A lunar rover programme needs a full-size, six-wheeled, crewed test vehicle to try its running gear and navigation sensors on an outdoor course. The programme's own test team will build, drive and repair it. Two people ride in the open, over packed gravel, loose volcanic sand and rocks, in dust and rain at 0 to 35 °C.

The axle spacing and wheel diameter match the rover under study and can't change. Crew and bystanders must be able to stop the vehicle, and it must hold on a slope without power. Standard bought units are welcome, because a broken one must be replaced within days.

This is a premium one-off, where test time matters more than price. The maker is a steel fabrication and machine shop. Its lathe can't swing wheel-sized discs, and none of its machines takes a whole vehicle frame.

| Need | Target or limit |
|---|---|
| Quantity | 1 a year |
| Wheels | six on three axles, 2,000 mm apart; tyres 1,100 mm in diameter |
| Tread width at each wheel | at least 400 mm |
| Payload | two people and instruments, 250 kg |
| Speed on the level | at least 12 km/h |
| Slope, laden, firm ground | climb and park on 20° |
| Turning round | within a 7 m circle |
| Height difference between neighbouring wheels | at least 250 mm |
| Shock at one wheel | 15 kN upward |
| Clearance between left and right wheels, standing level | at least 300 mm |
| Sensor platform | at least 3.2 m above ground |
| Workshop door | 4.5 m wide, 4.2 m high |
| Mass without crew | at most 3,800 kg |
| Driving at 10 km/h on level sand | at least 1.5 h per charge |

**Design reasoning**

**What one wheel must do**

I budget 3,000 kg, but the listed pieces add up to an estimated 3,420 kg. With 250 kg aboard that is 3,670 kg, or 6.0 kN a wheel, and I size for it.

- Climbing 20° with 3% rolling resistance takes 36.0 kN × (0.342 + 0.028) = 13.3 kN. Shared by six wheels of 0.55 m radius, that is 1,220 N m each.
- Turning a braked wheel on the spot takes about 0.8 × 6.0 kN × 0.263 m = 1.26 kN m at the kingpin.
- The 15 kN shock sizes arms, pivots and frame.

**Turning in seven metres**

| Choice | Taken | Weighed | Why it loses |
|---|---|---|---|
| Turning | end wheels at 54°, about the vehicle's middle | turning centre outside the inner wheels | at 55° lock the circle is 10.5 m |
| Drive | a motor in each wheel | central motor and shafts | shaft joints would run at 55°, beyond ordinary constant-velocity joints |
| Suspension | one arm per wheel | double wishbones | the turned tyre sweeps the space that their spread legs need |
| Tyres | two 250 mm farm tyres on 28-inch rims | one wide tyre on a 22.5-inch rim | the steering actuator reaches 300 mm from the axle; that rim's seat radius is 286 mm |

The kingpins stand 1,440 mm from the centreline, so atan(2,000/1,440) = 54.2°. The controller stops at 55° and a steel pin at 58°. At full lock and bump the inner tyre clears the frame by about 25 mm, which sets the 3,320 mm track. All six stations steer, so they share most parts.

**One arm, bent round the tyre**

Each arm pivots 620 mm from its axle and swings 14° each way, giving 620 × sin 14° = 150 mm up and down. The front arms lead. A trailing front arm would put its pivot ahead of the front tyres and lengthen the frame. The price is a harsher front wheel on rocks. With no second link, every kingpin tilts with its arm.

The neck is 120 × 120 × 6 box section. At the elbow, 15 kN × 890 mm gives 13.4 kN m and 140 N/mm². The beam behind it, of the same section, takes that moment as torsion: 13.4 kN m/(2 × 114² × 6 mm³) is 86 N/mm² of shear, equivalent to about 150 in tension, against 355 for S355. A rock under the outer tyre alone lengthens the lever by 145 mm, and raises neck and beam to about 163 and 173. The strut stands near the elbow, so it spares the beam most of the bending. The upper prong of the yoke carries the vertical load: two 60 mm ribs hold it to about 130 N/mm² at its lightening hole, where the bare 25 mm plate would see about 400.

The strut's spring is 38.7 N/mm. At full bump the strut must give 15 × 583/444 = 19.7 kN. The spring supplies 215 mm × 38.7 = 8.3 kN, and a polyurethane buffer the other 11 kN. The threaded spring seat sets the preload for the weight aboard.

**Motor, gear and kingpin inside the rim**

The motor gives 28 N m at 3,700 rpm. The climb asks for a ratio above 1,220/(28 × 0.93) = 47, and 12 km/h for one below 64. A two-stage planetary set gives 51.2.

| Axis | Needed | Available |
|---|---|---|
| Wheel | 1,220 N m | 1,300 rated, 2,500 peak |
| Steering | 1.26 kN m | 4.8 N m × 484 × 0.74 = 1.7 kN m rated, 2.0 peak |
| Parking, each wheel | 1,130 N m | 32 N m × 51.2 = 1,640 N m |

The gear set's sun shaft runs from the motor through the spindle's 36 mm bore. At the bearing seat the spindle sees 15 kN × 106 mm, 41 N/mm², or 96 with only the outer tyre loaded. The tyre pair's middle lies over the outer of two 32015 taper bearings. Water jackets cool the motors; two 3 kW radiators face an estimated 5.5 kW. That margin is too thin for an estimate: the heat, and the radiators' output at 35 °C, must be worked out before release, and larger ones chosen if they fall short.

The actuator's own main bearing carries the kingpin's vertical load. The lower spherical bearing floats on its stub, so a spreading yoke doesn't preload it.

**Frame, battery and mast**

Rails and cross members are 150 × 100 × 4.5 box. When both wheels of an axle are hit and the rails take the vertical load, a cross member carries 15 kN × 760 mm = 11.4 kN m, about 130 N/mm², or 155 if the outer tyres take it all.

The battery hangs between inner rails: eight modules of 44 V and 86 Ah, 30 kWh. Its case is sealed, and comes out downward without disturbing the deck.

A tube cage carries the mast. Most electronics stand on an aluminium deck and rack behind the crew. Tarpaulins cover the rack's upper shelf and the rear bay; the inverters and the two lower shelves are open at the sides.

| Pieces | Material | Process and what it asks |
|---|---|---|
| Rails, cross members, arm boxes | S355 | sawn; square or mitred ends |
| Brackets, webs, yoke and knuckle plates | S355 | laser or plasma cut, some folded, then welded |
| Stubs, spindles, rotor shafts | 42CrMo4 | turned, seats ground |
| Hubs | aluminium 7075-T6 | turned from tube |
| Wheel centres, 444 mm across | aluminium 6061-T6 | routed, being too large for the lathe |
| Motor housings, jackets, covers | aluminium 6061-T6 | turned; round shapes with a few milled flats |
| Cage and roof tubes | S235 | sawn and notched, TIG welded |
| Deck and rack | aluminium 6061-T6 tube, 5052-H32 sheet | sawn, laser cut, welded |
| Battery tray and lid | aluminium 5052-H32 | laser cut and folded |
| Covers | fabric | cut and sewn |

For one vehicle, none of this justifies a mould or die. Motors' active parts, gear sets, steering actuators, dampers, tyres with rims, inverters, battery modules and sensors are bought.

**Lines to a wheel that steers**

Power, signal, brake and coolant lines follow the arm, climb a bridge in the yoke and cross in a slack arch to the kingpin's axis, where steering moves them least. Buttons on both consoles and both flanks open a stop loop that removes drive torque, drops the spring brakes and then opens the battery contactors. On the frame, the flank buttons would sit over 900 mm inside the tyres' outer faces, where a bystander must reach between rolling wheels. So each stands on an arm that ends level with the tyres, midway between the front and middle axles. Tyres at full lock and bump stay over 200 mm away from it. The arm is 50 × 50 × 4 box, welded under the rail and to the inner rail. If someone steps on its end, 1 kN × 930 mm gives about 95 N/mm².

**Building and servicing**

1. Weld the frame with finished pivot bosses on a mandrel, since no machine takes it afterwards. Spherical bearings absorb the remaining misalignment; shims set end float.
2. Weld the arms and knuckles. Then bore each lower prong in line with the actuator's finished seat, and both ears of each knuckle in line.
3. Build motors, hubs and knuckles on the bench. Hang each arm from below, then fit strut, station electronics and wheels.
4. Bolt on floor, cage and deck; lift in the battery; lay the lines.

A motor comes out sideways once the inner and outer wheels, its lines and four bolts are off. The inner wheel's screws can only be checked with the outer wheel off.

**Verdicts**

| Target | Verdict |
|---|---|
| One a year | met; no dedicated tooling |
| Six wheels, 2,000 mm spacing, 1,100 mm tyres | met |
| Tread 400 mm | met, 2 × 244 = 488 mm over the lugs |
| Payload 250 kg | included in the loads above; to be tested |
| 12 km/h | met by ratio, 72 rpm or 15 km/h |
| 20° slope | missed with a crew until the cage is calculated; climbing takes 1,220 of the rated 1,300 N m if the wheels share evenly, and all of it at about 3,650 kg without crew, beyond which the gear needs a higher ratio, below 64; parking covered; to be tested |
| Crew over rocks | missed until the cage is calculated |
| 7 m circle | met, 6.0 m over the tyres |
| 250 mm between wheels | 300 mm of travel; contact of all six wheels against springs and buffers to be tested |
| 15 kN shock | main sections calculated; welds and buffer to be tested |
| 300 mm clearance | not shown; 348 mm to the steering sensor and about 325 mm to its lead, enough if the tyres flatten by less than 20 mm; their deflection is to be measured, and the lead raised if it is more |
| Platform 3.2 m | met, 3,560 mm |
| Door | met, 3,860 mm wide and 3,701 mm high, wheels straight |
| 3,800 kg | 3,420 kg estimated; over my budget, to be weighed |
| 1.5 h driving | about 2 h from 80% of 30 kWh at an assumed 11.5 kW; to be tested |
| Rain, dust, 35 °C | cooling to be worked out; then all to be tested |
| Cost | not costed |
| Crew and bystanders can stop it | buttons drawn at both seats and on both flanks; stopping distance to be worked out, then tested |
| Broken units replaced within days | not shown; delivery times to be asked of the suppliers, and spares stocked where they are longer |

Weak spots remain. At full bump the pivot brackets come down to 240 mm above the ground. The steering sensor's lead hangs unguarded under the yoke. If a rock tears it, the controller misses the signal, brakes to a standstill and drops the spring brakes. The team tries this with the plug pulled, before the first drive. A guard that keeps the 300 mm clearance isn't in the model yet, and must be drawn before release. In driven rain the open shelves' electronics depend on their own housings. Those units, and all others outside the tarpaulins, from the 350 V boxes and the brake unit to the crew's controls, are therefore bought with housings and plugs to IP65, which narrows the choice. The 25 mm tyre clearance leaves little for welding error or packed mud. The welding tolerances must be added up against it; if they use it up, the track must grow, for which the door has room. The cage has no roll-over calculation, so steep cross-slopes stay off the test plan until it has one. The calculation must also come before anyone rides over rocks or up the 20° slope; stronger tubes would add mass. Until then the need to carry a crew there is missed. To be worked out are the tubes, their welds and the rivet nuts under the cage's feet, with 3,670 kg rolled onto its side and its top, and the room that this leaves two belted people.

The model that follows has neither the cage calculation nor any stronger tubes that it may ask for. That holds up its release, as do the cooling still to be worked out and the missing guard for the sensor's lead.

design.py (build123d, millimetres) builds the pieces and their assembly, and ends with product, the parts list, where each made piece names the folder of its shop programs. Its other words: bodies: what moves as one, the first standing still; joins: how the copies of a body hold; joints: a tree, each at 0 in the pose drawn; stops: copies that meet at the end of a range; loops: pins that close a linkage; couples: gears, screws, belts and cables; rolls: how it runs on the floor; springs: their two ends; cables: drawn only; order: each copy with the way it comes from, and how far; show: about six seconds of the product at work; along: threaded on before the wire is fixed; carries: the load of its use; yearly: how many are made in a year; spec: the ratings, loads, sizes and flows of such a product; drives: what moves each axis; tools: tool points with their payload; tolerances: datums, sizes and fits that matter, by piece. Part 1 of 5:

FILE: design.py
"""Six-wheel running testbed of a pressurised lunar rover. It faces -x; its left side is -y."""

import math
from collections import defaultdict, namedtuple
from functools import cache

from build123d import *


X, Y, Z = Vector(1, 0, 0), Vector(0, 1, 0), Vector(0, 0, 1)
UP, DOWN = (0, 0, 1), (0, 0, -1)
ON_BASE = (Align.CENTER, Align.CENTER, Align.MIN)
SIDES = {-1: "left", 1: "right"}

# A pattern of holes. kind: "clear", "ream", "pin" (reamed blind), "nut" (for a rivet nut), "tap" (through)
# or "blind" (tapped to depth, drilled three pitches deeper).
Holes = namedtuple("Holes", "points along d depth kind", defaults=["clear"])
PITCH = {3: 0.5, 4: 0.7, 5: 0.8, 6: 1, 8: 1.25, 10: 1.5, 12: 1.75, 14: 1.5, 16: 2, 18: 1, 20: 1.5}
CLEAR = {3: 3.4, 4: 4.5, 5: 5.5, 6: 6.6, 8: 9, 10: 11, 12: 13.5, 16: 17.5}
RIVET_NUT = {6: (9, 17), 8: (11, 19), 10: (13, 24), 12: (16, 28)}  # body and length; thin walls aren't tapped
ACCESS = {6: 11, 8: 15, 10: 18}  # passes a cap screw's head


def nut_holes(points, along, screw, wall):
    return Holes(points, along, RIVET_NUT[screw][0], wall, "nut")


def far_wall_holes(points, along, screw, size, wall):
    """The screw's head goes through the near wall of a hollow section, and clamps the far one."""
    return [Holes(points, along, ACCESS[screw], wall), Holes(points, along, CLEAR[screw], size)]


def polar(radius, degrees):
    return radius * math.cos(math.radians(degrees)), radius * math.sin(math.radians(degrees))


def circle_of(radius, count, start=0):
    return [polar(radius, start + 360 * k / count) for k in range(count)]


def level(points, z):
    return [(x, y, z) for x, y in points]


def both(points):
    """The points and their mirror images across y = 0."""
    return [(x, side * y) for x, y in points for side in SIDES]


def closed(half):
    """An outline that is symmetric about x = 0, from its right half."""
    return [*half, *((-p[0], *p[1:]) for p in half[::-1])]


def o_ring_groove(bore, z):
    """For a 3 mm O-ring that seals in a bore of this radius, squeezed 22 %."""
    return bore - 2.35, z - 2, z + 2


# ---------------------------------------------------------------- Axes
TYRE_R, TYRE_W, TWIN_GAP = 550, 250, 290
TRACK = 3320  # the inner tyre clears the frame by 25 at full lock and full bump together
AXLES = {"front": 0, "middle": 2000, "rear": 4000}
LEADS = {"front": 1, "middle": -1, "rear": -1}  # the way from a wheel to its arm's pivot
SCRUB = 220  # kingpin to the middle of the tyre pair
KINGPIN_Y = TRACK / 2 - SCRUB
ARM_L, PIVOT_Z = 620, 475
PIVOT_X = {name: x + LEADS[name] * ARM_L for name, x in AXLES.items()}
LOCK, HARD_STOP, BUMP = 55, 58, 14
GEAR_MODULE, RING_TEETH, SUN_TEETH, PLANETS = 1.5, 96, (12, 20), (3, 4)  # the hub gear's two stages
SECOND_STAGE = RING_TEETH / SUN_TEETH[1]
WHEEL_RATIO = (1 + RING_TEETH / SUN_TEETH[0]) * (1 + SECOND_STAGE) - 1  # 51.2: the ring of both stages turns with the wheel

# ---------------------------------------------------------------- Wheel: z runs outward along the axle from the kingpin
INNER_TYRE, OUTER_TYRE = SCRUB - TWIN_GAP / 2, SCRUB + TWIN_GAP / 2
LUGS, SEAT_R, FLANGE_R, WELL_R = 24, 355.5, 378, 335  # rim W8 x 28
SPOKES, SPOKE_W, SPOKE_TURN, STAR_T = 18, 30, -3, 20
RIM_RING, RIM_RING_T = 330, 8
STAR_R, STAR_BORE, STAR_SPIGOT = 333, 182, 8  # the star is centred in the rim's register, and on the centre's spigot
RIM_SCREWS, RING_SCREWS = circle_of(319, SPOKES), circle_of(205, SPOKES)
RED_T, CENTRE_R, CENTRE_T = 12, 222, 8
CENTRE_SEAT, CENTRE_STEP, CENTRE_TOP = 368, 375, 390
CENTRE_DISH_R, CENTRE_CONE, CENTRE_LOBE_R = 184, 22, 45
CENTRE_POCKETS = [(165, 345), (140, CENTRE_SEAT)]
BOLT_TURN, BOLT_R = -14, 117.5
CENTRE_LOBES = circle_of(100, 5, BOLT_TURN)
OUTER_BOLTS, INNER_BOLTS = circle_of(BOLT_R, 5, BOLT_TURN), circle_of(BOLT_R, 5, BOLT_TURN + 36)
PILOT_R = 91
STAR_HOLES = [Holes(level(RIM_SCREWS, STAR_T), DOWN, 8, STAR_T, "tap"), Holes(level(RING_SCREWS, STAR_T), DOWN, CLEAR[8], STAR_T)]
CLAMP_RING_HOLES = [Holes(level(RING_SCREWS, RED_T), DOWN, 8, RED_T, "tap")]
CENTRE_HOLES = [Holes(level(OUTER_BOLTS, CENTRE_TOP), DOWN, CLEAR[16], CENTRE_TOP - CENTRE_SEAT),
                Holes(level(RING_SCREWS, RIM_RING + CENTRE_T), DOWN, CLEAR[8], CENTRE_T)]

# Turned profiles are corners (radius, z, chamfer); grooves are (root radius, from z, to z).
HUB_FACE, HUB_END, DISC_FACE, DISC_R, DISC_T, INNER_DISC_T = 150, 276, 96, 145, 11.5, 10
INNER_CUP, OUTER_CUP, RING_R, RING_SPIGOT, RING_TOP = 139, 215, 76, 10, 380
DISC_SCREWS, COVER_SCREWS, RING_PINS = circle_of(81, 8), circle_of(83, 10, BOLT_TURN + 18), circle_of(83, 5, BOLT_TURN)
DISC_HOLES = [Holes(level(DISC_SCREWS, DISC_T), DOWN, CLEAR[10], DISC_T)]
HUB_R, CUP_SEAT, RING_SEAT = PILOT_R - 0.05, 57.455, HUB_END + RING_SPIGOT  # a 32015 cup is pressed into the aluminium
HUB = [(60, 92, 1), (69.9, 92, 0.5), (69.9, DISC_FACE), (HUB_R, DISC_FACE, 1), (HUB_R, 124), (136, 124, 1), (136, HUB_FACE, 1), (HUB_R, HUB_FACE),
       (HUB_R, HUB_END, 0.5), (RING_R - 0.03, HUB_END), (RING_R - 0.03, RING_SEAT, 0.5), (70, RING_SEAT, 0.5), (70, 240),
       (CUP_SEAT, 240, 1), (CUP_SEAT, OUTER_CUP), (54, OUTER_CUP, 0.5), (54, INNER_CUP, 0.5), (CUP_SEAT, INNER_CUP), (CUP_SEAT, 106, 1), (60, 106)]
HUB_RING_AT = HUB_END + RING_SPIGOT / 2
HUB_GROOVES = [o_ring_groove(RING_R, HUB_RING_AT)]
HUB_HOLES = [Holes(level(INNER_BOLTS, HUB_FACE), DOWN, 16, 26, "tap"), Holes(level(DISC_SCREWS, DISC_FACE), UP, 10, 21, "blind"),
             Holes(level(COVER_SCREWS, HUB_END), DOWN, 8, 18, "blind"), Holes(level(RING_PINS, HUB_END), DOWN, 8, 16, "pin")]
SPACER_FACE, SPACER_T = HUB_FACE + INNER_DISC_T, 20
SPACER = [(PILOT_R, SPACER_FACE, 1), (136, SPACER_FACE, 1), (136, CENTRE_SEAT, 1), (93, CENTRE_SEAT, 1), (93, 187), (PILOT_R, 185)]
SPACER_GROOVES = [(102, SPACER_FACE + SPACER_T, CENTRE_SEAT - 28)]
SPACER_HOLES = [Holes(level(INNER_BOLTS, SPACER_FACE), UP, CLEAR[16], SPACER_T), Holes(level(INNER_BOLTS, CENTRE_SEAT), DOWN, 25, 28),
                Holes(level(OUTER_BOLTS, CENTRE_SEAT), DOWN, 16, 28, "tap")]
RING_END, O_RING_AT = RING_TOP - RING_SPIGOT, RING_TOP - RING_SPIGOT / 2
COVER_TOP, COVER_WEB, CAP_RING_AT, OIL_PLUG_R = 392, 382, 397, 36
COVER_FACE = RING_END + 0.5  # end float of the gear set
HUB_COVER = [(0, COVER_FACE), (RING_R - 0.03, COVER_FACE, 0.5), (RING_R - 0.03, RING_TOP), (HUB_R, RING_TOP, 0.5), (HUB_R, COVER_TOP, 1),
             (62.45, COVER_TOP), (62.45, 402, 1), (55, 402, 0.5), (55, COVER_WEB), (0, COVER_WEB)]
HUB_COVER_GROOVES = [o_ring_groove(RING_R, O_RING_AT), o_ring_groove(62.5, CAP_RING_AT)]
HUB_COVER_HOLES = [Holes(level(COVER_SCREWS, COVER_TOP), DOWN, CLEAR[8], COVER_TOP - RING_TOP),
                   Holes([(OIL_PLUG_R, 0, COVER_WEB)], DOWN, 20, COVER_WEB - COVER_FACE, "tap")]
HUB_CAP = [(62.5, COVER_TOP, 1), (68, COVER_TOP, 0.5), (68, 422, 3), (60, 422), (58, 425), (0, 425), (0, 418), (62.5, 418)]
HUB_CAP_HOLES = [Holes([(0, -68, 410)], (0, 1, 0), 2, 6)]  # the gear's relief valve breathes through it

# ---------------------------------------------------------------- Knuckle and traction motor
PLATE_IN, PLATE_OUT, EAR_T, EAR_LOW, EAR_HIGH, SPIGOT_R = 40, 60, 25, -108, 126, 45
SPINDLE_SCREWS, MOTOR_SCREWS, CALIPER_SCREWS = circle_of(56, 6), circle_of(78, 4, 45), both([(DISC_R + 7, 35)])
SPINDLE_PINS = circle_of(56, 2, 90)
KNUCKLE_HOLES = [Holes(level(SPINDLE_SCREWS, PLATE_OUT - PLATE_IN), DOWN, 12, PLATE_OUT - PLATE_IN, "tap"),
                 Holes(level(SPINDLE_PINS, PLATE_OUT - PLATE_IN), DOWN, 10, PLATE_OUT - PLATE_IN, "ream"),
                 Holes(level(MOTOR_SCREWS, PLATE_OUT - PLATE_IN), DOWN, CLEAR[8], PLATE_OUT - PLATE_IN),
                 Holes(level(CALIPER_SCREWS, PLATE_OUT - PLATE_IN), DOWN, CLEAR[12], PLATE_OUT - PLATE_IN)]
SEAT_T, SEAT_POCKETS = 30, [(30.99, 22), (28, 27)]  # radius and depth: the M7 seat of a GE 40 bearing, and room behind it for a puller
OUTPUT_SCREWS, OUTPUT_PIN, OUTPUT_PILOT, SINK_R, SINK_DEPTH = circle_of(60, 8, -112.5)[:6], (-55, 0), 30, 10, 13  # x points inboard
UPPER_EAR_HOLES = [Holes(level(OUTPUT_SCREWS, EAR_T), DOWN, CLEAR[12], EAR_T), Holes([(*OUTPUT_PIN, 0)], UP, 10, 12, "pin")]
STOP_AT, STOP_R, STOP_HEAD, STOP_SCREWS = 86, 16, 8, circle_of(25, 2, 90)
STOP_PIN = [(0, -58), (STOP_R - 0.02, -58, 1), (STOP_R - 0.02, 0), (34, 0, 0.5), (34, STOP_HEAD, 1), (0, STOP_HEAD)]
STOP_PIN_HOLES = [Holes(level(STOP_SCREWS, STOP_HEAD), DOWN, CLEAR[8], STOP_HEAD)]
FLAT_PLAY = 0.06  # what milled flats stay under their nominal size
SPINDLE_FLANGE, NUT_AT, HEX_AT, SPINDLE_END, HEX_AF = 74, 240, 256, 280, 56
SPINDLE_THREAD, SEAL_FLOOR = (70, 2, HEX_AT, NUT_AT), 69
SPINDLE = [(18, SEAL_FLOOR), (23.5, SEAL_FLOOR), (23.5, 54, 1), (SPIGOT_R - 0.02, 54, 0.5), (SPIGOT_R - 0.02, PLATE_OUT), (69, PLATE_OUT, 0.5), (69, SPINDLE_FLANGE, 1), (44, SPINDLE_FLANGE),
           (44, INNER_CUP - 29), (42.5, INNER_CUP - 25), (37.5, INNER_CUP - 25),  # the seal's track runs 5 past its lip, to a 20 degree lead-in
           (37.5, 236, 1), (35, 236), (35, HEX_AT, 1.5), (31.5, HEX_AT), (31.5, SPINDLE_END, 1), (18, SPINDLE_END, 1)]
SPINDLE_GROOVES = [(33.5, 236, NUT_AT)]
SPINDLE_HOLES = [Holes(level(SPINDLE_SCREWS, SPINDLE_FLANGE), DOWN, CLEAR[12], SPINDLE_FLANGE - PLATE_OUT),
                 Holes(level(SPINDLE_PINS, SPINDLE_FLANGE), DOWN, 10, SPINDLE_FLANGE - PLATE_OUT, "ream")]
MOTOR_R, STATOR_R, STACK, MOTOR_BACK, FRONT_BEARING, REAR_BEARING = 95, 85, (-75, 5), -122, 24, -99
SHIELD_SCREWS, BRAKE_SCREWS, RELEASE_SCREWS, RESOLVER_SCREWS = circle_of(90, 4, 45), circle_of(56, 3, 60), circle_of(40, 2), circle_of(41.5, 2, 90)
POWER_FLAT, POWER_PLUG, POWER_SCREWS, POWER_AXIS, POWER_MOUTH = 94, -101, both([(-14, 22), (14, 22)]), 32, 65
SIGNAL_PLUG, ROTOR_FLOAT = -182, 0.3
# The coolant enters one channel, runs round both ways to a flat on the land between the two, and comes back in the other.
JACKET_R, JACKET_START, JACKET_RINGS, JACKET_PORTS, JACKET_SCREW = 103, -80, (-73, 24), (-2, -40), 33
POWER_FLAT_END = JACKET_START + 1
CHANNEL_R, CHANNELS, CROSSOVER = 92, ((-66, -29), (-21, 16)), 92.2
MOTOR_HOUSING = [(STATOR_R, MOTOR_BACK, 1), (98, MOTOR_BACK, 0.5), (98, JACKET_START, 0.5), (MOTOR_R - 0.05, JACKET_START), (MOTOR_R - 0.05, PLATE_IN, 1),
                 (SPIGOT_R - 0.02, PLATE_IN), (SPIGOT_R - 0.02, 52, 1), (21, 52, 0.5), (21, FRONT_BEARING + 15, 0.5), (26, FRONT_BEARING + 15),
                 (26, FRONT_BEARING, 0.5), (83, FRONT_BEARING), (83, STACK[1]), (STATOR_R, STACK[1])]
MOTOR_GROOVES = [*((CHANNEL_R, *span) for span in CHANNELS), *(o_ring_groove(MOTOR_R, z) for z in JACKET_RINGS)]
MOTOR_HOLES = [Holes(level(MOTOR_SCREWS, PLATE_IN), DOWN, 8, PLATE_IN - FRONT_BEARING, "tap"), Holes(level(SHIELD_SCREWS, MOTOR_BACK), UP, 5, 13, "blind"),
               Holes([(POWER_FLAT, 0, POWER_PLUG)], (-1, 0, 0), 25, 11), Holes([(POWER_FLAT, y, POWER_PLUG + z) for z, y in POWER_SCREWS], (-1, 0, 0), 4, 13, "tap"),
               Holes([(-MOTOR_R, 0, JACKET_SCREW)], (1, 0, 0), 5, 11, "blind")]
JACKET = [(MOTOR_R, JACKET_START, 1.5), (JACKET_R, JACKET_START, 0.5), (JACKET_R, PLATE_IN - 0.5, 0.5), (MOTOR_R, PLATE_IN - 0.5, 0.5)]
JACKET_HOLES = [Holes([(-JACKET_R, 0, z) for z in JACKET_PORTS], (1, 0, 0), 14, 9, "tap"), Holes([(-JACKET_R, 0, JACKET_SCREW)], (1, 0, 0), CLEAR[5], 9)]
SHIELD_FRONT, SHIELD_BACK, COVER_FLANGE, COVER_R, COVER_BORE, COVER_END, COVER_WALL = -116, -136, -142, 82, 77, -205, 6
BRAKE_FACE, FRICTION_FACE, BRAKE_BACK = -139, -146, -190
RESOLVER_R, RESOLVER_STOP, RESOLVER_SEAT = 36, -104, -124
END_SHIELD = [(47, BRAKE_FACE, 0.5), (COVER_BORE - 0.05, BRAKE_FACE, 0.5), (COVER_BORE - 0.05, SHIELD_BACK), (MOTOR_R, SHIELD_BACK, 0.5), (MOTOR_R, MOTOR_BACK, 0.5),
              (STATOR_R - 0.06, MOTOR_BACK), (STATOR_R - 0.06, SHIELD_FRONT, 1), (50, SHIELD_FRONT), (50, REAR_BEARING + 15, 1), (26, REAR_BEARING + 15, 0.5),
              (26, REAR_BEARING - ROTOR_FLOAT), (22, REAR_BEARING - ROTOR_FLOAT), (22, RESOLVER_STOP), (RESOLVER_R, RESOLVER_STOP),
              (RESOLVER_R, RESOLVER_SEAT, 0.5), (47, RESOLVER_SEAT)]
SHIELD_HOLES = [Holes(level(SHIELD_SCREWS, SHIELD_BACK), UP, CLEAR[5], MOTOR_BACK - SHIELD_BACK), Holes(level(BRAKE_SCREWS, BRAKE_FACE), UP, 6, 17, "blind"),
                Holes(level(RESOLVER_SCREWS, RESOLVER_SEAT), UP, 4, 11, "blind"), Holes([(70, 0, BRAKE_FACE)], UP, 5, SHIELD_FRONT - BRAKE_FACE)]
MOTOR_COVER = [(0, COVER_END), (COVER_R, COVER_END, 4), (COVER_R, COVER_FLANGE), (MOTOR_R, COVER_FLANGE, 0.5), (MOTOR_R, SHIELD_BACK, 0.5),
               (COVER_BORE, SHIELD_BACK, 0.5), (COVER_BORE, COVER_END + COVER_WALL), (0, COVER_END + COVER_WALL)]
MOTOR_COVER_HOLES = [Holes(level(SHIELD_SCREWS, SHIELD_BACK), DOWN, CLEAR[5], SHIELD_BACK - COVER_FLANGE),
                     Holes([(COVER_R, 0, SIGNAL_PLUG)], (-1, 0, 0), 20, 7, "tap"), Holes(level(RELEASE_SCREWS, COVER_END), UP, 20, COVER_WALL, "tap")]
SHAFT_END, SHAFT_AF, CENTRE_HOLE = -170, 16, 3
SHAFT_FLATS = [(SHAFT_END, RESOLVER_STOP), (56, 85)]
ROTOR_SHAFT = [(0, SHAFT_END), (10, SHAFT_END, 0.5), (10, RESOLVER_STOP), (12.505, RESOLVER_STOP, 0.5), (12.505, REAR_BEARING + 15),
               (15, REAR_BEARING + 15, 0.5), (15, STACK[0] - 2), (17.53, STACK[0] - 2, 1), (17.53, STACK[1]), (21, STACK[1], 0.5), (21, 13, 0.5), (15, 13),
               (15, FRONT_BEARING, 0.5), (12.505, FRONT_BEARING), (12.505, 55, 1), (10, 55), (10, 85, 0.5), (0, 85)]

# ---------------------------------------------------------------- Arm, steering drive and strut
PRONG_T, BEARING_GAP, KINGPIN_GAP, STUB_R = 25, 5, 7, 30  # at the kingpin the bearing floats on its stub
PRONG_END, PRONG_Y, RIB_T, RIB_H, RIB_Y, MITRE_T = 350, 84, 10, 60, 70, 10
MITRE_SHIFT = MITRE_T / math.sqrt(2)
SHIM_T = 1  # nominal: the arm's end float is shimmed out under the flanges of its two stubs
PRONG_LOW, PRONG_HIGH = EAR_LOW - SEAT_T - KINGPIN_GAP, EAR_HIGH + EAR_T + BEARING_GAP
BOX, BOX_WALL, BOX_Z, CHEEK_T, THROAT, ELBOW = 120, 6, PIVOT_Z - TYRE_R, 12, 260, 670
BRIDGE_AT, BRIDGE_Z, BRIDGE_T = 400, 50, 6
STUB_SCREWS, STUB_FLANGE, STUB_SHOULDER = circle_of(40, 4, 45), 10, 3 - SHIM_T - PRONG_T - BEARING_GAP
STUB = [(8.5, -55.5, 0.5), (19.99, -55.5, 1), (19.99, STUB_SHOULDER), (23, STUB_SHOULDER), (STUB_R - 0.02, STUB_SHOULDER + 2), (STUB_R - 0.02, 0),
        (50, 0, 0.5), (50, STUB_FLANGE, 1), (8.5, STUB_FLANGE)]
STUB_HOLES = [Holes(level(STUB_SCREWS, STUB_FLANGE), DOWN, CLEAR[10], STUB_FLANGE), Holes([(0, 0, STUB_FLANGE)], DOWN, 18, 16, "blind")]
STUB_SEAT_HOLES = [Holes(level(STUB_SCREWS, PRONG_T), DOWN, 10, PRONG_T, "tap")]
LOWER_PRONG_HOLES = [*STUB_SEAT_HOLES, Holes([(STOP_AT + x, y, PRONG_T) for x, y in STOP_SCREWS], DOWN, 8, PRONG_T, "tap")]
REDUCER_R, REDUCER_FLANGE, REDUCER_SCREWS, OUTPUT_FACE = 93, 20, circle_of(102, 12, 15)[1:-1], -PRONG_T - BEARING_GAP  # none under the servo's neck
SERVO_AXIS, SERVO_END = 80, 330
UPPER_PRONG_HOLES = [Holes(level(REDUCER_SCREWS, PRONG_T), DOWN, 10, PRONG_T, "tap")]
OUTER_BOSS, INNER_BOSS, BOSS_R = 945, 486, 65  # y of the faces that look at the arm
CAP_SCREWS, CAP_L = circle_of(57, 2), 90
PIVOT_BOSS = [(STUB_R, 0, 0.5), (BOSS_R, 0, 1), (BOSS_R, PRONG_T, 1), (STUB_R, PRONG_T, 1)]
BOSS_HOLES = [*STUB_SEAT_HOLES, Holes(level(CAP_SCREWS, PRONG_T), DOWN, 6, 14, "blind")]
PIVOT_CAP = [(BOSS_R + 0.2, -6, 0.5), (75, -6, 0.5), (75, CAP_L - 14), (70, CAP_L, 2), (0, CAP_L), (0, CAP_L - 8), (61, CAP_L - 8), (61, 0), (BOSS_R + 0.2, 0)]
PIVOT_CAP_HOLES = [Holes(level(CAP_SCREWS, CAP_L), DOWN, CLEAR[6], 8), Holes([(0, 75, 55)], (0, -1, 0), 7, 15)]
LUG_T, LUG_H, EYE_W = 8, 45, 40
LOWER_EYE, UPPER_EYE = Vector(540, 0, BOX / 2 + LUG_H), Vector(50 + LUG_H, 0, 455)  # from the pivot, toward the wheel
STRUT_L = (UPPER_EYE - LOWER_EYE).length
STRUT_IN, STRUT_OUT = ((UPPER_EYE - LOWER_EYE.rotate(Axis.Y, -turn)).length - STRUT_L for turn in (BUMP, -BUMP))
DAMPER_TOP, TOP_SEAT, BUMP_STOP_L = 370, STRUT_L - 60, 75  # the bump stop touches at 7 degrees, and is squeezed 70 % at 14
SPRING_WIRE, SPRING_D, SPRING_COILS, SPRING_FITTED, SPRING_FREE = 15, 125, 10, 380, 490

# ---------------------------------------------------------------- Chassis
RAIL_W, RAIL_H, RAIL_WALL, FRAME_Y, FRAME_TOP = 100, 150, 4.5, 950, 1025
NOSE, TAIL = -275, 4275
RAIL_Y, FRAME_LOW, FRAME_MID = FRAME_Y - RAIL_W / 2, FRAME_TOP - RAIL_H, FRAME_TOP - RAIL_H / 2
RAIL_STRAPS, RAIL_STRIP, RAIL_STRIP_Z = (1775, 2760), (25, 3), 985
RAIL_START, RAIL_END = NOSE + RAIL_W, TAIL - RAIL_W
KEEL_Y, KEEL_W, KEEL_H, KEEL_WALL, KEEL_START, KEEL_END = 445, 50, 100, 3, 400, 3600  # inner rails
BRACKET_T, BRACKET_FLANGE, INNER_BRACKET_T, WEB_T, WEB_AT, WEB_HOLE = 6, 70, 6, 5, 85, (560, 310)
BRACKET_REACH = (320, 105)  # from its pivot, at the top and at the pivot
CASE_SCREWS, CASE_Z = [(-40, -78), (40, 78)], 243  # the station case on its bracket, above the pivot
BRACKET_HOLES = [Holes([(-x, CASE_Z + y, BRACKET_T) for x, y in CASE_SCREWS], DOWN, 6, BRACKET_T, "tap")]
FLOOR_T, FLOOR_START, FLOOR_END, FLOOR_Y = 4, NOSE + 20, PIVOT_X["middle"] + 40, 840
FLOOR_TOP, FLOOR_SCREW_Y = FRAME_TOP + FLOOR_T, (-780, -110, 110, 780)
FLOOR_SCREWS = [(x, y) for x in (NOSE + RAIL_W / 2, PIVOT_X["front"], PIVOT_X["middle"]) for y in FLOOR_SCREW_Y]
BEARER, BEARER_WALL, LIGHT_WALL, DECK_WALL = 50, 4, 3, 5  # the last two are those of the aluminium sections
BUTTON_X, BUTTON_Y, BUTTON_Z = 1000, 1880, FRAME_LOW - BEARER / 2  # midway between the steered wheels; the button ends level with the tyres
BUTTON_SCREWS = [(0, -36), (0, 36)]
BUTTON_PLATE_HOLES = [Holes(level(BUTTON_SCREWS, BRACKET_T), DOWN, 5, BRACKET_T, "tap")]
SEAT_X, SEAT_Y, SEAT_SCREWS = 1000, 400, both([(-300, 170), (300, 170)])
STRAP_Y, STRAP_W, STRAP_SLOT = (-75, 75), 74, 670
COLUMN_X, COLUMN_SCREWS, COLUMN_H, COLUMN_WALL, YOKE_RANGE = 300, [(-55, 0), (55, 0)], 340, 3, 90
YOKE_SCREWS, YOKE_T, YOKE_AXIS, YOKE_FACE = circle_of(22, 3, 90), 15, 55, 240
YOKE_HOLES = [Holes(level(YOKE_SCREWS, YOKE_T), DOWN, CLEAR[6], YOKE_T)]
FOOT_BEARER_X = (RAIL_START + PIVOT_X["front"] - RAIL_W / 2) / 2
HANGERS, HANGER_L, HANGER_SCREWS = (620, 280), 500, (-40, 40)
SHOE_T, SHOE_WINDOW, SPEED_SENSOR_HOLD = 6, (-82, 165), 38
SHOE_SCREWS = [(SHOE_WINDOW[0] + end * SPEED_SENSOR_HOLD, SHOE_WINDOW[1]) for end in SIDES]
CROSS_HOLES = [nut_holes([(y, 0, RAIL_H / 2) for y in FLOOR_SCREW_Y], DOWN, 6, RAIL_WALL)]
FRONT_BEAM_HOLES = [*CROSS_HOLES, nut_holes([(y, RAIL_W / 2, z) for y in HANGERS for z in HANGER_SCREWS], (0, -1, 0), 8, RAIL_WALL)]
SEAT_BEARER_HOLES = [nut_holes([(x, 0, BEARER / 2) for x, _ in SEAT_SCREWS[::2]], DOWN, 8, BEARER_WALL)]
FOOT_BEARER_HOLES = [nut_holes([(COLUMN_X - FOOT_BEARER_X + x, 0, BEARER / 2) for x, _ in COLUMN_SCREWS], DOWN, 8, BEARER_WALL)]
HANGER_HOLES = far_wall_holes([(70 - z, 0, 20) for z in HANGER_SCREWS], DOWN, 8, 40, LIGHT_WALL)

# ---------------------------------------------------------------- Battery
TRAY_X, TRAY_L, TRAY_Y, TRAY_H, TRAY_T, TRAY_Z = 2380, 1760, 375, 360, 3, FRAME_LOW - KEEL_H
TRAY_WALL = TRAY_L / 2 - 5  # the outer face of an end wall
RIM_X, RIM_Y, RIM_W, RIM_T, LID_EDGE = TRAY_WALL + 25, TRAY_Y + 25, 32, 10, 25
CORD, CORD_INSET, CORD_CORNER, CORD_GROOVE = 4, 22, 20, (5, 3)  # the sealing cord is squeezed 25 %, inboard of the screws
LID_SCREWS = [*both([(x, RIM_Y - 9) for x in range(-825, 826, 150)]), *((end * (RIM_X - 9), y) for end in SIDES for y in range(-320, 321, 160))]
LID_HOLE = 7  # ISO 273 coarse, for the long pattern
RIM_HOLES = [Holes(level(LID_SCREWS, RIM_T), DOWN, 6, RIM_T, "tap")]
MODULE_X, MODULE_Y, MODULE_HOLD, MODULE_H, MODULE_POST, FOOT_H = (-520, 200), (-276, -92, 92, 276), 320, 205, 275, 10
CONTACTOR_AT, MASTER_AT, UNIT_HOLD = (710, MODULE_Y[1]), (710, MODULE_Y[3]), 80
CONTACTOR_SCREWS, MASTER_SCREWS = both([(end * UNIT_HOLD, MODULE_Y[1] - MODULE_Y[0]) for end in SIDES]), circle_of(UNIT_HOLD, 2)
MODULE_RAILS, UNIT_RAILS = [x + end * MODULE_HOLD for x in MODULE_X for end in SIDES], [CONTACTOR_AT[0] + end * UNIT_HOLD for end in SIDES]
MODULE_RAIL, MODULE_Z = (30, 20), TRAY_T + 20
MODULE_RAIL_HOLES = [Holes([(y, 0, MODULE_RAIL[1] / 2) for y in MODULE_Y], DOWN, 8, MODULE_RAIL[1], "tap")]
# Gasketed units in the end walls, screwed from inside: the end, y, the hole and half the screws' spacing.
WALL_UNITS, WALL_UNIT_Z = {"Service plug": (-1, 230, 55, 42), "Battery socket": (1, -150, 55, 42), "Data socket": (1, 20, 24, 22), "Battery vent": (1, 150, 40, 32)}, 290
EARTH_Y = (-250, 250)  # the bonding studs of deck and battery case
BEARER_H = 30
BATTERY_BEARER_HOLES = far_wall_holes([(side * KEEL_Y, 0, -BEARER_H / 2) for side in SIDES], UP, 10, BEARER_H, BEARER_WALL)
KEEL_HOLES = [nut_holes([(TRAY_X + x - (KEEL_START + KEEL_END) / 2, 0, -KEEL_H / 2) for x in MODULE_RAILS], UP, 10, KEEL_WALL)]

# ---------------------------------------------------------------- Cage, mast and roof
CAGE, MAST, THIN = (42, 2.5), (38, 2), (25, 2)  # tube diameter and wall
FOOT_T, FOOT_BOLT_Y = 8, 925
CAGE_LOW, CAGE_TOP, CAGE_TOP_Y = FRAME_TOP + FOOT_T, 2145, 720
MAST_X, MAST_SPREAD, MAST_TOP, MAST_TOP_Y, PAD_T = 1138, 328, 3506, 335, 8
POST_X, POST_TOP, CAP_T, NODE_T = 20, 1535, 8, 4
NODES = {(748, 2098): ("Screen pillar", "Front leg"), (1471, 2030): ("Aft strut", "Rear leg")}  # gussets, and the tubes that they tie
ROOF_Z, ROOF_FRONT, ROOF_BACK, ROOF_END, DOME_H = 2335, -350, 1590, 1620, 228
ROOF_TIES, HOOD_START, AWNING_SAG = range(-260, 1600, 360), 290, 88
FEET = {"Cage foot": (50, (POST_X, 610)), "Twin foot": (80, (1065,)), "Rear foot": (105, (1960,))}  # half the bolt spacing, places
DECK_LEGS, DECK_BOLTS = (2272, 2935, 4100), [(-42, -45), (42, -45)]
RAIL_HOLES = {side: [nut_holes([(x + end * half - RAIL_START, side * (FOOT_BOLT_Y - RAIL_Y), RAIL_H / 2) for half, places in FEET.values() for x in places for end in (-1, 1)],
                               DOWN, 12, RAIL_WALL),
                     nut_holes([(x + dx - RAIL_START, side * -15, RAIL_H / 2) for x in DECK_LEGS for dx, _ in DECK_BOLTS], DOWN, 10, RAIL_WALL)] for side in SIDES}
LAMP_AT, INDICATOR_AT, STAND_AT, STAND_SCREWS, STAND_T, STAND_H = (-48, 815), (45, 895), (30, 945), (-12, 12), 15, 260
STAND_HOLES = [Holes([(x, 0, STAND_T / 2) for x in STAND_SCREWS], (0, 1, 0), 6, 14, "blind"), Holes([(55, STAND_H, STAND_T / 2)], (0, -1, 0), 8, 14, "blind")]
SENSOR_BEAMS, SENSOR_BOLTS, SENSOR_PLATE_T = (-55, 55), both([(-55, MAST_TOP_Y), (55, MAST_TOP_Y)]), 6
PAD_HOLES = [Holes([(x, 0, PAD_T) for x in SENSOR_BEAMS], DOWN, 8, PAD_T, "tap")]
SENSOR_BEAM_HOLES = far_wall_holes([(side * MAST_TOP_Y, 0, 20) for side in SIDES], DOWN, 8, 40, LIGHT_WALL)
COLLAR, COLLAR_L, COLLAR_Z = (1.75 * 25.4, 3.2), 30, 2210  # inch tube, which slides over the mast's
TUBE_TIES = {"Mast fore leg left": (2400,), "Mast aft leg left": (2535, 2860, 3130, 3400)}
DISPLAY_Y, SLEEVE_D, CONSOLE_X, CONSOLE_Z = 180, 14, 470, 1400

# A round tube from a to b. Each of cuts is a flat end (a normal at that end) or the name of the tube that it is notched to.
Tube = namedtuple("Tube", "size a b cuts crosses holes", defaults=[(), ()])


def on_cage(x, z, side, out=0):
    """A point in the leaning plane of one side of the cage."""
    return Vector(x, side * (RAIL_Y + (CAGE_TOP_Y - RAIL_Y) * (z - CAGE_LOW) / (CAGE_TOP - CAGE_LOW) + out), z)


def on_mast(x, z, side, out=0):
    return Vector(x, side * (CAGE_TOP_Y + (MAST_TOP_Y - CAGE_TOP_Y) * (z - CAGE_TOP) / (MAST_TOP - CAGE_TOP) + out), z)


def at_height(tube, z):
    return tube.a + (tube.b - tube.a) * ((z - tube.a.Z) / (tube.b.Z - tube.a.Z))


def lay_out_tubes():
    t = {}
    for side, s in SIDES.items():
        cage, top = (lambda x, z, out=0: on_cage(x, z, side, out)), f"Top tube {s}"
        t[top] = Tube(CAGE, cage(690, CAGE_TOP), cage(1525, CAGE_TOP), (None, None))
        t[f"Front post {s}"] = Tube(CAGE, cage(POST_X, CAGE_LOW), cage(POST_X, POST_TOP), (Z, Z))
        for name, foot, head in (("Front leg", 610, 790), ("Fore strut", 1040, 838), ("Aft strut", 1090, 1438), ("Rear leg", 2005, 1488)):
            t[f"{name} {s}"] = Tube(CAGE, cage(foot, CAGE_LOW), cage(head, CAGE_TOP), (Z, top))
        t[f"Screen pillar {s}"] = Tube(CAGE, cage(45, POST_TOP + CAP_T), cage(732, CAGE_TOP), (Z, top))
        t[f"Rear brace {s}"] = Tube(CAGE, cage(1930, CAGE_LOW), at_height(t[f"Aft strut {s}"], 1600), (Z, f"Aft strut {s}"))
        post, leg = f"Front post {s}", f"Front leg {s}"
        t[f"Sill {s}"] = Tube(CAGE, cage(POST_X, 1082), at_height(t[leg], 1082), (post, leg))
        t[f"Console post {s}"] = Tube(CAGE, cage(CONSOLE_X, 1082), cage(CONSOLE_X, CONSOLE_Z + 15), (f"Sill {s}", None), (), [(cage(CONSOLE_X, CONSOLE_Z), X, CLEAR[6])])
        t[f"Arm rest {s}"] = Tube(CAGE, cage(POST_X, 1345), cage(CONSOLE_X, 1345), (post, f"Console post {s}"))
        t[f"Console tie {s}"] = Tube(CAGE, cage(CONSOLE_X, 1228), at_height(t[leg], 1228), (f"Console post {s}", leg))
        for name, way in (("Mast fore leg", -1), ("Mast aft leg", 1)):
            t[f"{name} {s}"] = Tube(MAST, cage(MAST_X + way * MAST_SPREAD, CAGE_TOP), on_mast(MAST_X + way * 24, MAST_TOP, side), (top, Z))
        legs = (f"Mast fore leg {s}", f"Mast aft leg {s}")
        t[f"Mast side tie {s}"] = Tube(MAST, *(at_height(t[n], 2665) for n in legs), legs)
        t[f"Roof tube {s}"] = Tube(THIN, on_mast(ROOF_FRONT, ROOF_Z, side, -28), on_mast(ROOF_END, ROOF_Z, side, -28), ("Roof front tube", None), legs)
        head, knee = cage(ROOF_FRONT, ROOF_Z, 62), cage(1225, 1462, 29)
        t[f"Roof stay {s}"] = Tube(THIN, head, head + (knee - head) * 1.1, ("Roof front tube", None), (f"Aft strut {s}",))
    for name, size, leg, z in (("Dash bar", CAGE, "Front post", 1500), ("Front hoop bar", CAGE, "Front leg", 2075), ("Rear hoop bar", CAGE, "Aft strut", 2075),
                               ("Harness bar", CAGE, "Aft strut", 1720), ("Mast fore tie", MAST, "Mast fore leg", 2615), ("Mast aft tie", MAST, "Mast aft leg", 2615)):
        legs = tuple(f"{leg} {s}" for s in SIDES.values())
        t[name] = Tube(size, *(at_height(t[n], z) for n in legs), legs)
    t["Dash bar"] = t["Dash bar"]._replace(holes=[(Vector(POST_X, side * DISPLAY_Y, t["Dash bar"].a.Z), Z, SLEEVE_D) for side in SIDES])
    t["Roof front tube"] = Tube(THIN, *(on_cage(ROOF_FRONT, ROOF_Z, side, 82) for side in SIDES), (None, None))
    rails = tuple(f"Roof tube {s}" for s in SIDES.values())
    t["Roof rear tube"] = Tube(THIN, *(Vector(ROOF_BACK, t[n].a.Y, ROOF_Z) for n in rails), rails)
    return t


TUBES = lay_out_tubes()
ROOF_Y = TUBES["Roof tube right"].a.Y
SHARED_TUBES = ("Top tube", "Front post", "Sill", "Arm rest", "Console tie", "Console post", "Mast side tie")  # one piece serves both sides

# ---------------------------------------------------------------- Deck, rack and booms
DECK_TUBE, DECK_Z, DECK_T, DECK_Y, DECK_START, DECK_SPLIT = 40, 1310, 3, 930, 1726, 3045
DECK_TOP, DECK_CROSS = DECK_Z + DECK_T, (2272, 2660, DECK_SPLIT, 3650, TAIL - 20)
RACK_TUBE, RACK_X, RACK_Y, RACK_TOP, RACK_SHELVES, RACK_PROP = 30, (1865, 2660), 600, 2470, (1625, 1940, 2115), 2350
SHELF_BEARERS = (2080, 2295)
RACK_MID, RACK_L = sum(RACK_X) / 2, RACK_X[1] - RACK_X[0] - RACK_TUBE
BAY_X, BAY_Y, BAY_TOP = (DECK_SPLIT + 20, 4170), 785, 1958
TAB_AT = (1900, 2425)
CLOTH_T, RACK_SKIRT, COVER_STUDS = 1, 2088, both([(x, BAY_Y) for x in (-480, 0, 480)])
VALANCE, FOLDS = 90, 26
COVERS = {"Rack": (RACK_L + 2 * RACK_TUBE, RACK_Y + RACK_TUBE / 2, RACK_TOP - RACK_SKIRT),  # length, half width, drop
          "Bay": (BAY_X[1] - BAY_X[0] + RACK_TUBE, BAY_Y + RACK_TUBE / 2, BAY_TOP - DECK_TOP - 20)}
BAY_RAIL_HOLES = [nut_holes([(x, 0, RACK_TUBE / 2) for x, _ in COVER_STUDS[::2]], DOWN, 6, LIGHT_WALL)]
BOOM, BOOM_WALL, BOOM_START, BOOM_SCREWS, ANTENNA_AT, OUTRIGGER_X, OUTRIGGER_Y = 25, 2, 1767, (-330, 330), (3070, -450), 3900, 1850
BOOM_Z, BOOM_POST_X, BOOM_FOOT_SCREWS = RACK_TOP + CLOTH_T, TAIL - 20, (-35, 35)
RADIO_X, RADIO_SCREWS = 2440, (-125, 125)
TOP_RAIL_HOLES = [nut_holes([(x, 0, RACK_TUBE / 2) for x in BOOM_SCREWS], DOWN, 6, LIGHT_WALL)]
RADIO_RAIL_HOLES = [nut_holes([(RADIO_X - RACK_MID + x, -RACK_TUBE / 2, 0) for x in RADIO_SCREWS], (0, 1, 0), 6, LIGHT_WALL)]
TAIL_TUBE_HOLES = [nut_holes([(side * RACK_Y + y, 0, DECK_TUBE / 2) for side in SIDES for y in BOOM_FOOT_SCREWS], DOWN, 6, DECK_WALL)]
BOOM_HOLES = far_wall_holes([(RACK_MID + x - BOOM_START, 0, BOOM / 2) for x in BOOM_SCREWS], DOWN, 6, BOOM, BOOM_WALL)
ANTENNA_BAR_HOLES = far_wall_holes([(ANTENNA_AT[1] + y, 0, -BOOM / 2) for y in (-20, 20)], UP, 6, BOOM, BOOM_WALL)
CAMERAS, CREW_TILT = (-150, 100, 350), 50  # they look under the roof at the crew
BOOM_TIE_HOLES = far_wall_holes([(at + y, 0, BOOM / 2) for at in CAMERAS for y in (-20, 20)], DOWN, 6, BOOM, BOOM_WALL)
OUTRIGGER_HOLES = far_wall_holes([(side * (OUTRIGGER_Y - 45) + y, 0, BOOM / 2) for side in SIDES for y in (-20, 20)], DOWN, 6, BOOM, BOOM_WALL)
INVERTER_X, INVERTER_Y = {"front": 1990, "middle": 2215, "rear": 2480}, 330

# Bought units that stand on a sheet, each on two M6 screws from below: host, half the screws' spacing, places (x, y, turn).
UNITS = {
    "Inverter": ("Front deck", 100, [(x, side * INVERTER_Y, side * 90) for side in SIDES for x in INVERTER_X.values()]),
    "Radiator": ("Front deck", 80, [(1965, side * 715, 0) for side in SIDES]),
    "Junction box": ("Front deck", 125, [(2235, -830, 0)]),
    "Coolant tank": ("Front deck", 20, [(2420, -760, 90)]),
    "Brake unit": ("Front deck", 120, [(2620, -830, 0)]),
    "Coolant pump": ("Front deck", 40, [(2450, 760, 0)]),
    "Coolant manifold": ("Front deck", 50, [(2350, 0, 0)]),
    "Buffer battery": ("Rear deck", 120, [(3470, -350, 0)]),
    "Charger": ("Rear deck", 120, [(3470, 350, 0)]),
    "Converter": ("Lower shelf", 120, [(2120, -330, 0)]),
    "Extinguisher": ("Lower shelf", 40, [(2410, -460, 0)]),
    "Inertial unit": ("Lower shelf", 30, [(2450, 0, 0)]),
    "Network switch": ("Middle shelf", 100, [(2120, -380, 0)]),
    "Stop relay": ("Middle shelf", 60, [(2325, 0, 0)]),
    "Controller": ("Upper shelf", 100, [(2080, -330, 0)]),
    "Computer": ("Upper shelf", 120, [(2260, 250, 0)]),
    "Logger": ("Upper shelf", 60, [(2460, -330, 0)]),
    "Pedal unit": ("Floor", 90, [(-60, -SEAT_Y, 90)]),
    "Brake reservoir": ("Floor", 50, [(-120, -640, 90)]),
    "Lidar": ("Sensor plate", 45, [(MAST_X, 0, 90)]),
    "Mast antenna": ("Sensor plate", 20, [(MAST_X, 430, 90)]),
    "Mast camera": ("Sensor plate", 20, [(MAST_X, -430, 90)]),
}
# Their housings: length, width, height, cooling ribs, and sockets (way along x, y, diameter).
BOXES = {
    "Inverter": (280, 190, 120, 7, [(1, 0, 30), (-1, 0, 30), (-1, 55, 16), (1, 55, 16), (-1, -55, 16), (1, -55, 16)]),  # motor, 350 V, 24 V, signals, coolant in, out
    "Converter": (340, 300, 240, 9, [(1, 20, 24), (1, 70, 24), (1, 120, 24)]),
    "Charger": (380, 280, 140, 9, [(-1, 0, 28)]),
    "Buffer battery": (330, 340, 220, 0, [(-1, 0, 24)]),
    "Inertial unit": (110, 100, 70, 0, [(1, 0, 14)]),
    "Network switch": (320, 220, 90, 0, [(1, y, 12) for y in range(-90, 91, 18)]),
    "Stop relay": (160, 280, 125, 0, [(-1, 0, 20)]),
    "Controller": (300, 240, 110, 7, [(1, 40, 22), (1, 90, 22)]),
    "Computer": (420, 360, 170, 11, [(1, -100, 22), (1, -150, 22)]),
    "Logger": (180, 140, 70, 0, [(1, 30, 16)]),
}
LOW_OUTLETS = [(y, z) for z in range(23, 102, 26) for y in range(-117, 118, 26)]  # M12 sockets in the back of the stop relay's box
HIGH_OUTLETS = [(x, z) for x in range(-92, 93, 46) for z in range(84, 177, 46)]  # 350 V sockets in the back of the junction box
MANIFOLD_PORTS, GALLERY_Y = range(-70, 71, 28), 40
RISER_X, SHELVES = 2572, ("Lower shelf", "Middle shelf", "Upper shelf")
CABLE_WAYS = {"Front deck": [*((x, side * 541, 35) for side in SIDES for x in INVERTER_X.values()), (2130, 0, 55), (RISER_X, 0, 55), (2850, -760, 35)],
              "Sensor plate": [(MAST_X, -160, 20)], **{name: [(RISER_X, 0, 55)] for name in SHELVES}}  # x, y, radius


def unit_screws(name):
    _, half, places = UNITS[name]
    return [(x + dx, y + dy) for x, y, turn in places for dx, dy in circle_of(half, 2, turn)]


# The station board: outline, screws and plugs.
BOARD_W, BOARD_H, BOARD_T, BOARD_AT, BOARD_Z = 110, 66, 1.6, (0, 33), 14
BOARD_SCREWS = both([(-50, 28), (50, 28)])
BOARD_PLUGS = {"motor": (-22, 26), "inverter": (20, 26), "drive": (-31, -26), "supply": (-7, -26), "kingpin": (17, -26), "pivot": (35, -26)}
CASE_W, CASE_H, CASE_D, CASE_FLOOR, CASE_LID_SCREWS = 160, 195, 70, 5, both([(-71, 88), (71, 88)])
DRIVE_AT, DRIVE_SCREWS, GLANDS = (0, -36), [(-46, 0), (46, 0)], (-50, 0, 50)


# ================================================================ Features
def chamfered(profile):
    """The corners of a turned profile, with their chamfers cut."""
    points = []
    for before, corner, after in zip(profile[-1:] + profile, profile, profile[1:] + profile):
        for other in (before, after) if len(corner) > 2 else ():
            share = corner[2] / math.dist(corner[:2], other[:2])
            points.append(tuple(c + (o - c) * share for c, o in zip(corner[:2], other[:2])))
        if len(corner) == 2:
            points.append(corner)
    return points


def outline(corners, plane=Plane.XY):
    """A sketch through corners (x, y), or (x, y, radius) where they are round."""
    with BuildSketch(plane) as sketch:
        Polygon(*(c[:2] for c in corners), align=None)
        for x, y, radius in (c for c in corners if len(c) > 2):
            fillet(sketch.vertices().sort_by_distance((x, y, 0))[0], radius)
    return sketch.sketch


def turned(profile, mode=Mode.ADD):
    revolve(outline(chamfered(profile), Plane.XZ), Axis.Z, mode=mode)


def ring(inner, outer, start, end, mode=Mode.ADD):
    turned([(inner, start), (outer, start), (outer, end), (inner, end)], mode)


def grooved(grooves):
    for root, start, end in grooves:
        ring(root, root + 50, start, end, Mode.SUBTRACT)


def pins(points, along, d, length, mode=Mode.ADD):
    with Locations(*(Plane(point, z_dir=along).location for point in points)):
        Cylinder(d / 2, length, align=ON_BASE, mode=mode)


def drilled(table):
    for holes in table:
        pins(holes.points, holes.along, holes.d, holes.depth, Mode.SUBTRACT)
        if holes.kind == "blind":
            pins(holes.points, holes.along, holes.d - PITCH[holes.d], holes.depth + 3 * PITCH[holes.d], Mode.SUBTRACT)


def pierced(points, d, thickness):
    pins(level(points, 0), UP, d, thickness, Mode.SUBTRACT)


def plate(corners, thickness, z=0, mode=Mode.ADD):
    extrude(outline(corners, Plane.XY.offset(z)), thickness, dir=UP, mode=mode)


def rectangle(x0, x1, y0, y1, radius=0):
    return [(x, y, radius) if radius else (x, y) for x, y in ((x0, y0), (x1, y0), (x1, y1), (x0, y1))]


def block(length, width, start, end, radius=0, at=(0, 0), mode=Mode.ADD):
    plate(rectangle(at[0] - length / 2, at[0] + length / 2, at[1] - width / 2, at[1] + width / 2, radius), end - start, start, mode)


def hexagon(across_flats, start, end, mode=Mode.ADD):
    plate(circle_of(across_flats / math.sqrt(3), 6), end - start, start, mode)


def flange(a, b, thickness, radius, height):
    """A square flange that folds up from the edge a to b of a plate; the plate lies to the left."""
    way = Vector(b[0] - a[0], b[1] - a[1])
    outer = radius + thickness
    with BuildSketch(Plane(a, x_dir=way.cross(Z), z_dir=-way)) as section:
        with BuildLine():
            Polyline((0, thickness), (0, 0))
            RadiusArc((0, 0), (outer, outer), -outer)
            Polyline((outer, outer), (outer, height), (radius, height), (radius, outer))
            RadiusArc((radius, outer), (0, thickness), radius)
        make_face()
    extrude(section.sketch, way.length, dir=way.normalized())


def box_tube(width, height, wall, start, end, holes=(), mitred=False):
    """Hollow section along x; a mitred one is cut at 45 degrees through its start."""
    with BuildPart() as tube:
        with BuildSketch(Plane.YZ.offset(start - width * mitred)):
            RectangleRounded(width, height, 1.5 * wall)
            RectangleRounded(width - 2 * wall, height - 2 * wall, wall / 2, mode=Mode.SUBTRACT)
        extrude(amount=end - start + width * mitred)
        if mitred:
            split(bisect_by=Plane((start, 0, 0), z_dir=(1, -1, 0)))
        drilled(holes)
    return tube.part


def bar(width, height, wall, length, holes=()):
    return box_tube(width, height, wall, -length / 2, length / 2, holes)

def lathe_piece(profile, holes=(), grooves=()):
    with BuildPart() as piece:
        turned(profile)
        grooved(grooves)
        drilled(holes)
    return piece.part


def flat_piece(corners, thickness, *openings, holes=()):
    """A plate with round openings (points, diameter) and drilled holes."""
    with BuildPart() as piece:
        plate(corners, thickness)
        for points, d in openings:
            pierced(points, d, thickness)
        drilled(holes)
    return piece.part


def bearing_seat():
    for radius, depth in SEAT_POCKETS:
        ring(0, radius, SEAT_T - depth, SEAT_T, Mode.SUBTRACT)


# ================================================================ Wheel
@cache
def make_tyre():
    half = TYRE_W / 2
    with BuildSketch(Plane.XZ) as carcass:
        with BuildLine():
            for way in (1, -1):
                inside = [(FLANGE_R + 2, 104), (SEAT_R + 0.3, 104), (SEAT_R + 0.3, 86), (FLANGE_R, 88), (420, 108), (465, 106), (494, 76), (501, 30)]
                Polyline(*((r, way * z) for r, z in inside))
                ThreePointArc((FLANGE_R + 2, way * 104), (440, way * half), (486, way * 114))
                Polyline((486, way * 114), (508, way * 88), (517, way * 30))
            Line((517, 30), (517, -30))
            Line((501, 30), (501, -30))
        make_face()
    tread = [(TYRE_R, -30), (TYRE_R, 122), (503, 122), (478, 106), (500, 80), (507, 30), (507, -30)]
    ridge, root = [(-100, -12, 44), (-52, 16, 42), (-12, 48, 35), (20, 90, 30), (42, 150, 29)], Plane((-460, 0, 0), x_dir=-Y, z_dir=-X)
    with BuildPart() as lug:
        extrude(outline([*((y - width, z) for y, z, width in ridge), *((y + width, z) for y, z, width in ridge[::-1])], root), 95, dir=root.z_dir)
        draft(lug.faces().filter_by(Axis.X, reverse=True), root, 7.5)
        turned(tread, Mode.INTERSECT)
        split(bisect_by=Plane((-TYRE_R, 0, 44), z_dir=(1, 0, -0.21)))  # the shoulder
    with BuildPart() as tyre:
        revolve(carcass.sketch, Axis.Z)
        with PolarLocations(0, LUGS, 7):
            add(lug.part)
        with PolarLocations(0, LUGS, 7 + 180 / LUGS):
            add(lug.part.mirror(Plane.XY))
    return tyre.part


def rim_band():
    half = [(WELL_R, 42), (350.5, 60), (350.5, 101), (357, 109), (371, 110), (374, 115), (FLANGE_R, 115), (FLANGE_R, 104), (SEAT_R, 104), (SEAT_R, 58), (WELL_R + 5, 40)]
    turned([*half, *((r, -z) for r, z in half[::-1])])


def make_outer_rim():
    with BuildPart() as rim:
        rim_band()
        face = RIM_RING - OUTER_TYRE
        turned([(305, face), (STAR_R + 0.1, face), (STAR_R + 0.1, face - 7, 1), (WELL_R + 1, face - 7), (WELL_R + 1, face + RIM_RING_T), (305, face + RIM_RING_T)])
        pins(level(RIM_SCREWS, face), UP, CLEAR[8], RIM_RING_T, Mode.SUBTRACT)
    return rim.part


def make_inner_rim():
    with BuildPart() as rim:
        rim_band()
    return rim.part


def make_inner_disc():
    face = HUB_FACE - INNER_TYRE
    with BuildPart() as disc:
        turned([(PILOT_R + 0.1, face), (215, face), (WELL_R, 20), (WELL_R, 28), (217, face + 7), (150, face + INNER_DISC_T), (PILOT_R + 0.1, face + INNER_DISC_T)])
        with BuildSketch():
            with PolarLocations(280, SPOKES):
                RectangleRounded(62, 62, 8)
        extrude(amount=100, mode=Mode.SUBTRACT)
        pierced(INNER_BOLTS, CLEAR[16], 100)
    return disc.part


def spoke_star(stock):
    """stock: what the laser leaves on the tips and in the bore."""
    with BuildPart() as star:
        with BuildSketch():
            Circle(CENTRE_R)
            with PolarLocations(280, SPOKES):
                Rectangle(130, SPOKE_W)
            Circle(STAR_R + stock, mode=Mode.INTERSECT)
            Circle(STAR_BORE - stock, mode=Mode.SUBTRACT)
        extrude(amount=STAR_T)
        drilled(STAR_HOLES)
    return star.part


def make_spoke_star():
    return spoke_star(0)


def make_clamp_ring():
    with BuildPart() as clamp:
        ring(CENTRE_DISH_R + 2, 226, 0, RED_T)
        drilled(CLAMP_RING_HOLES)
    return clamp.part
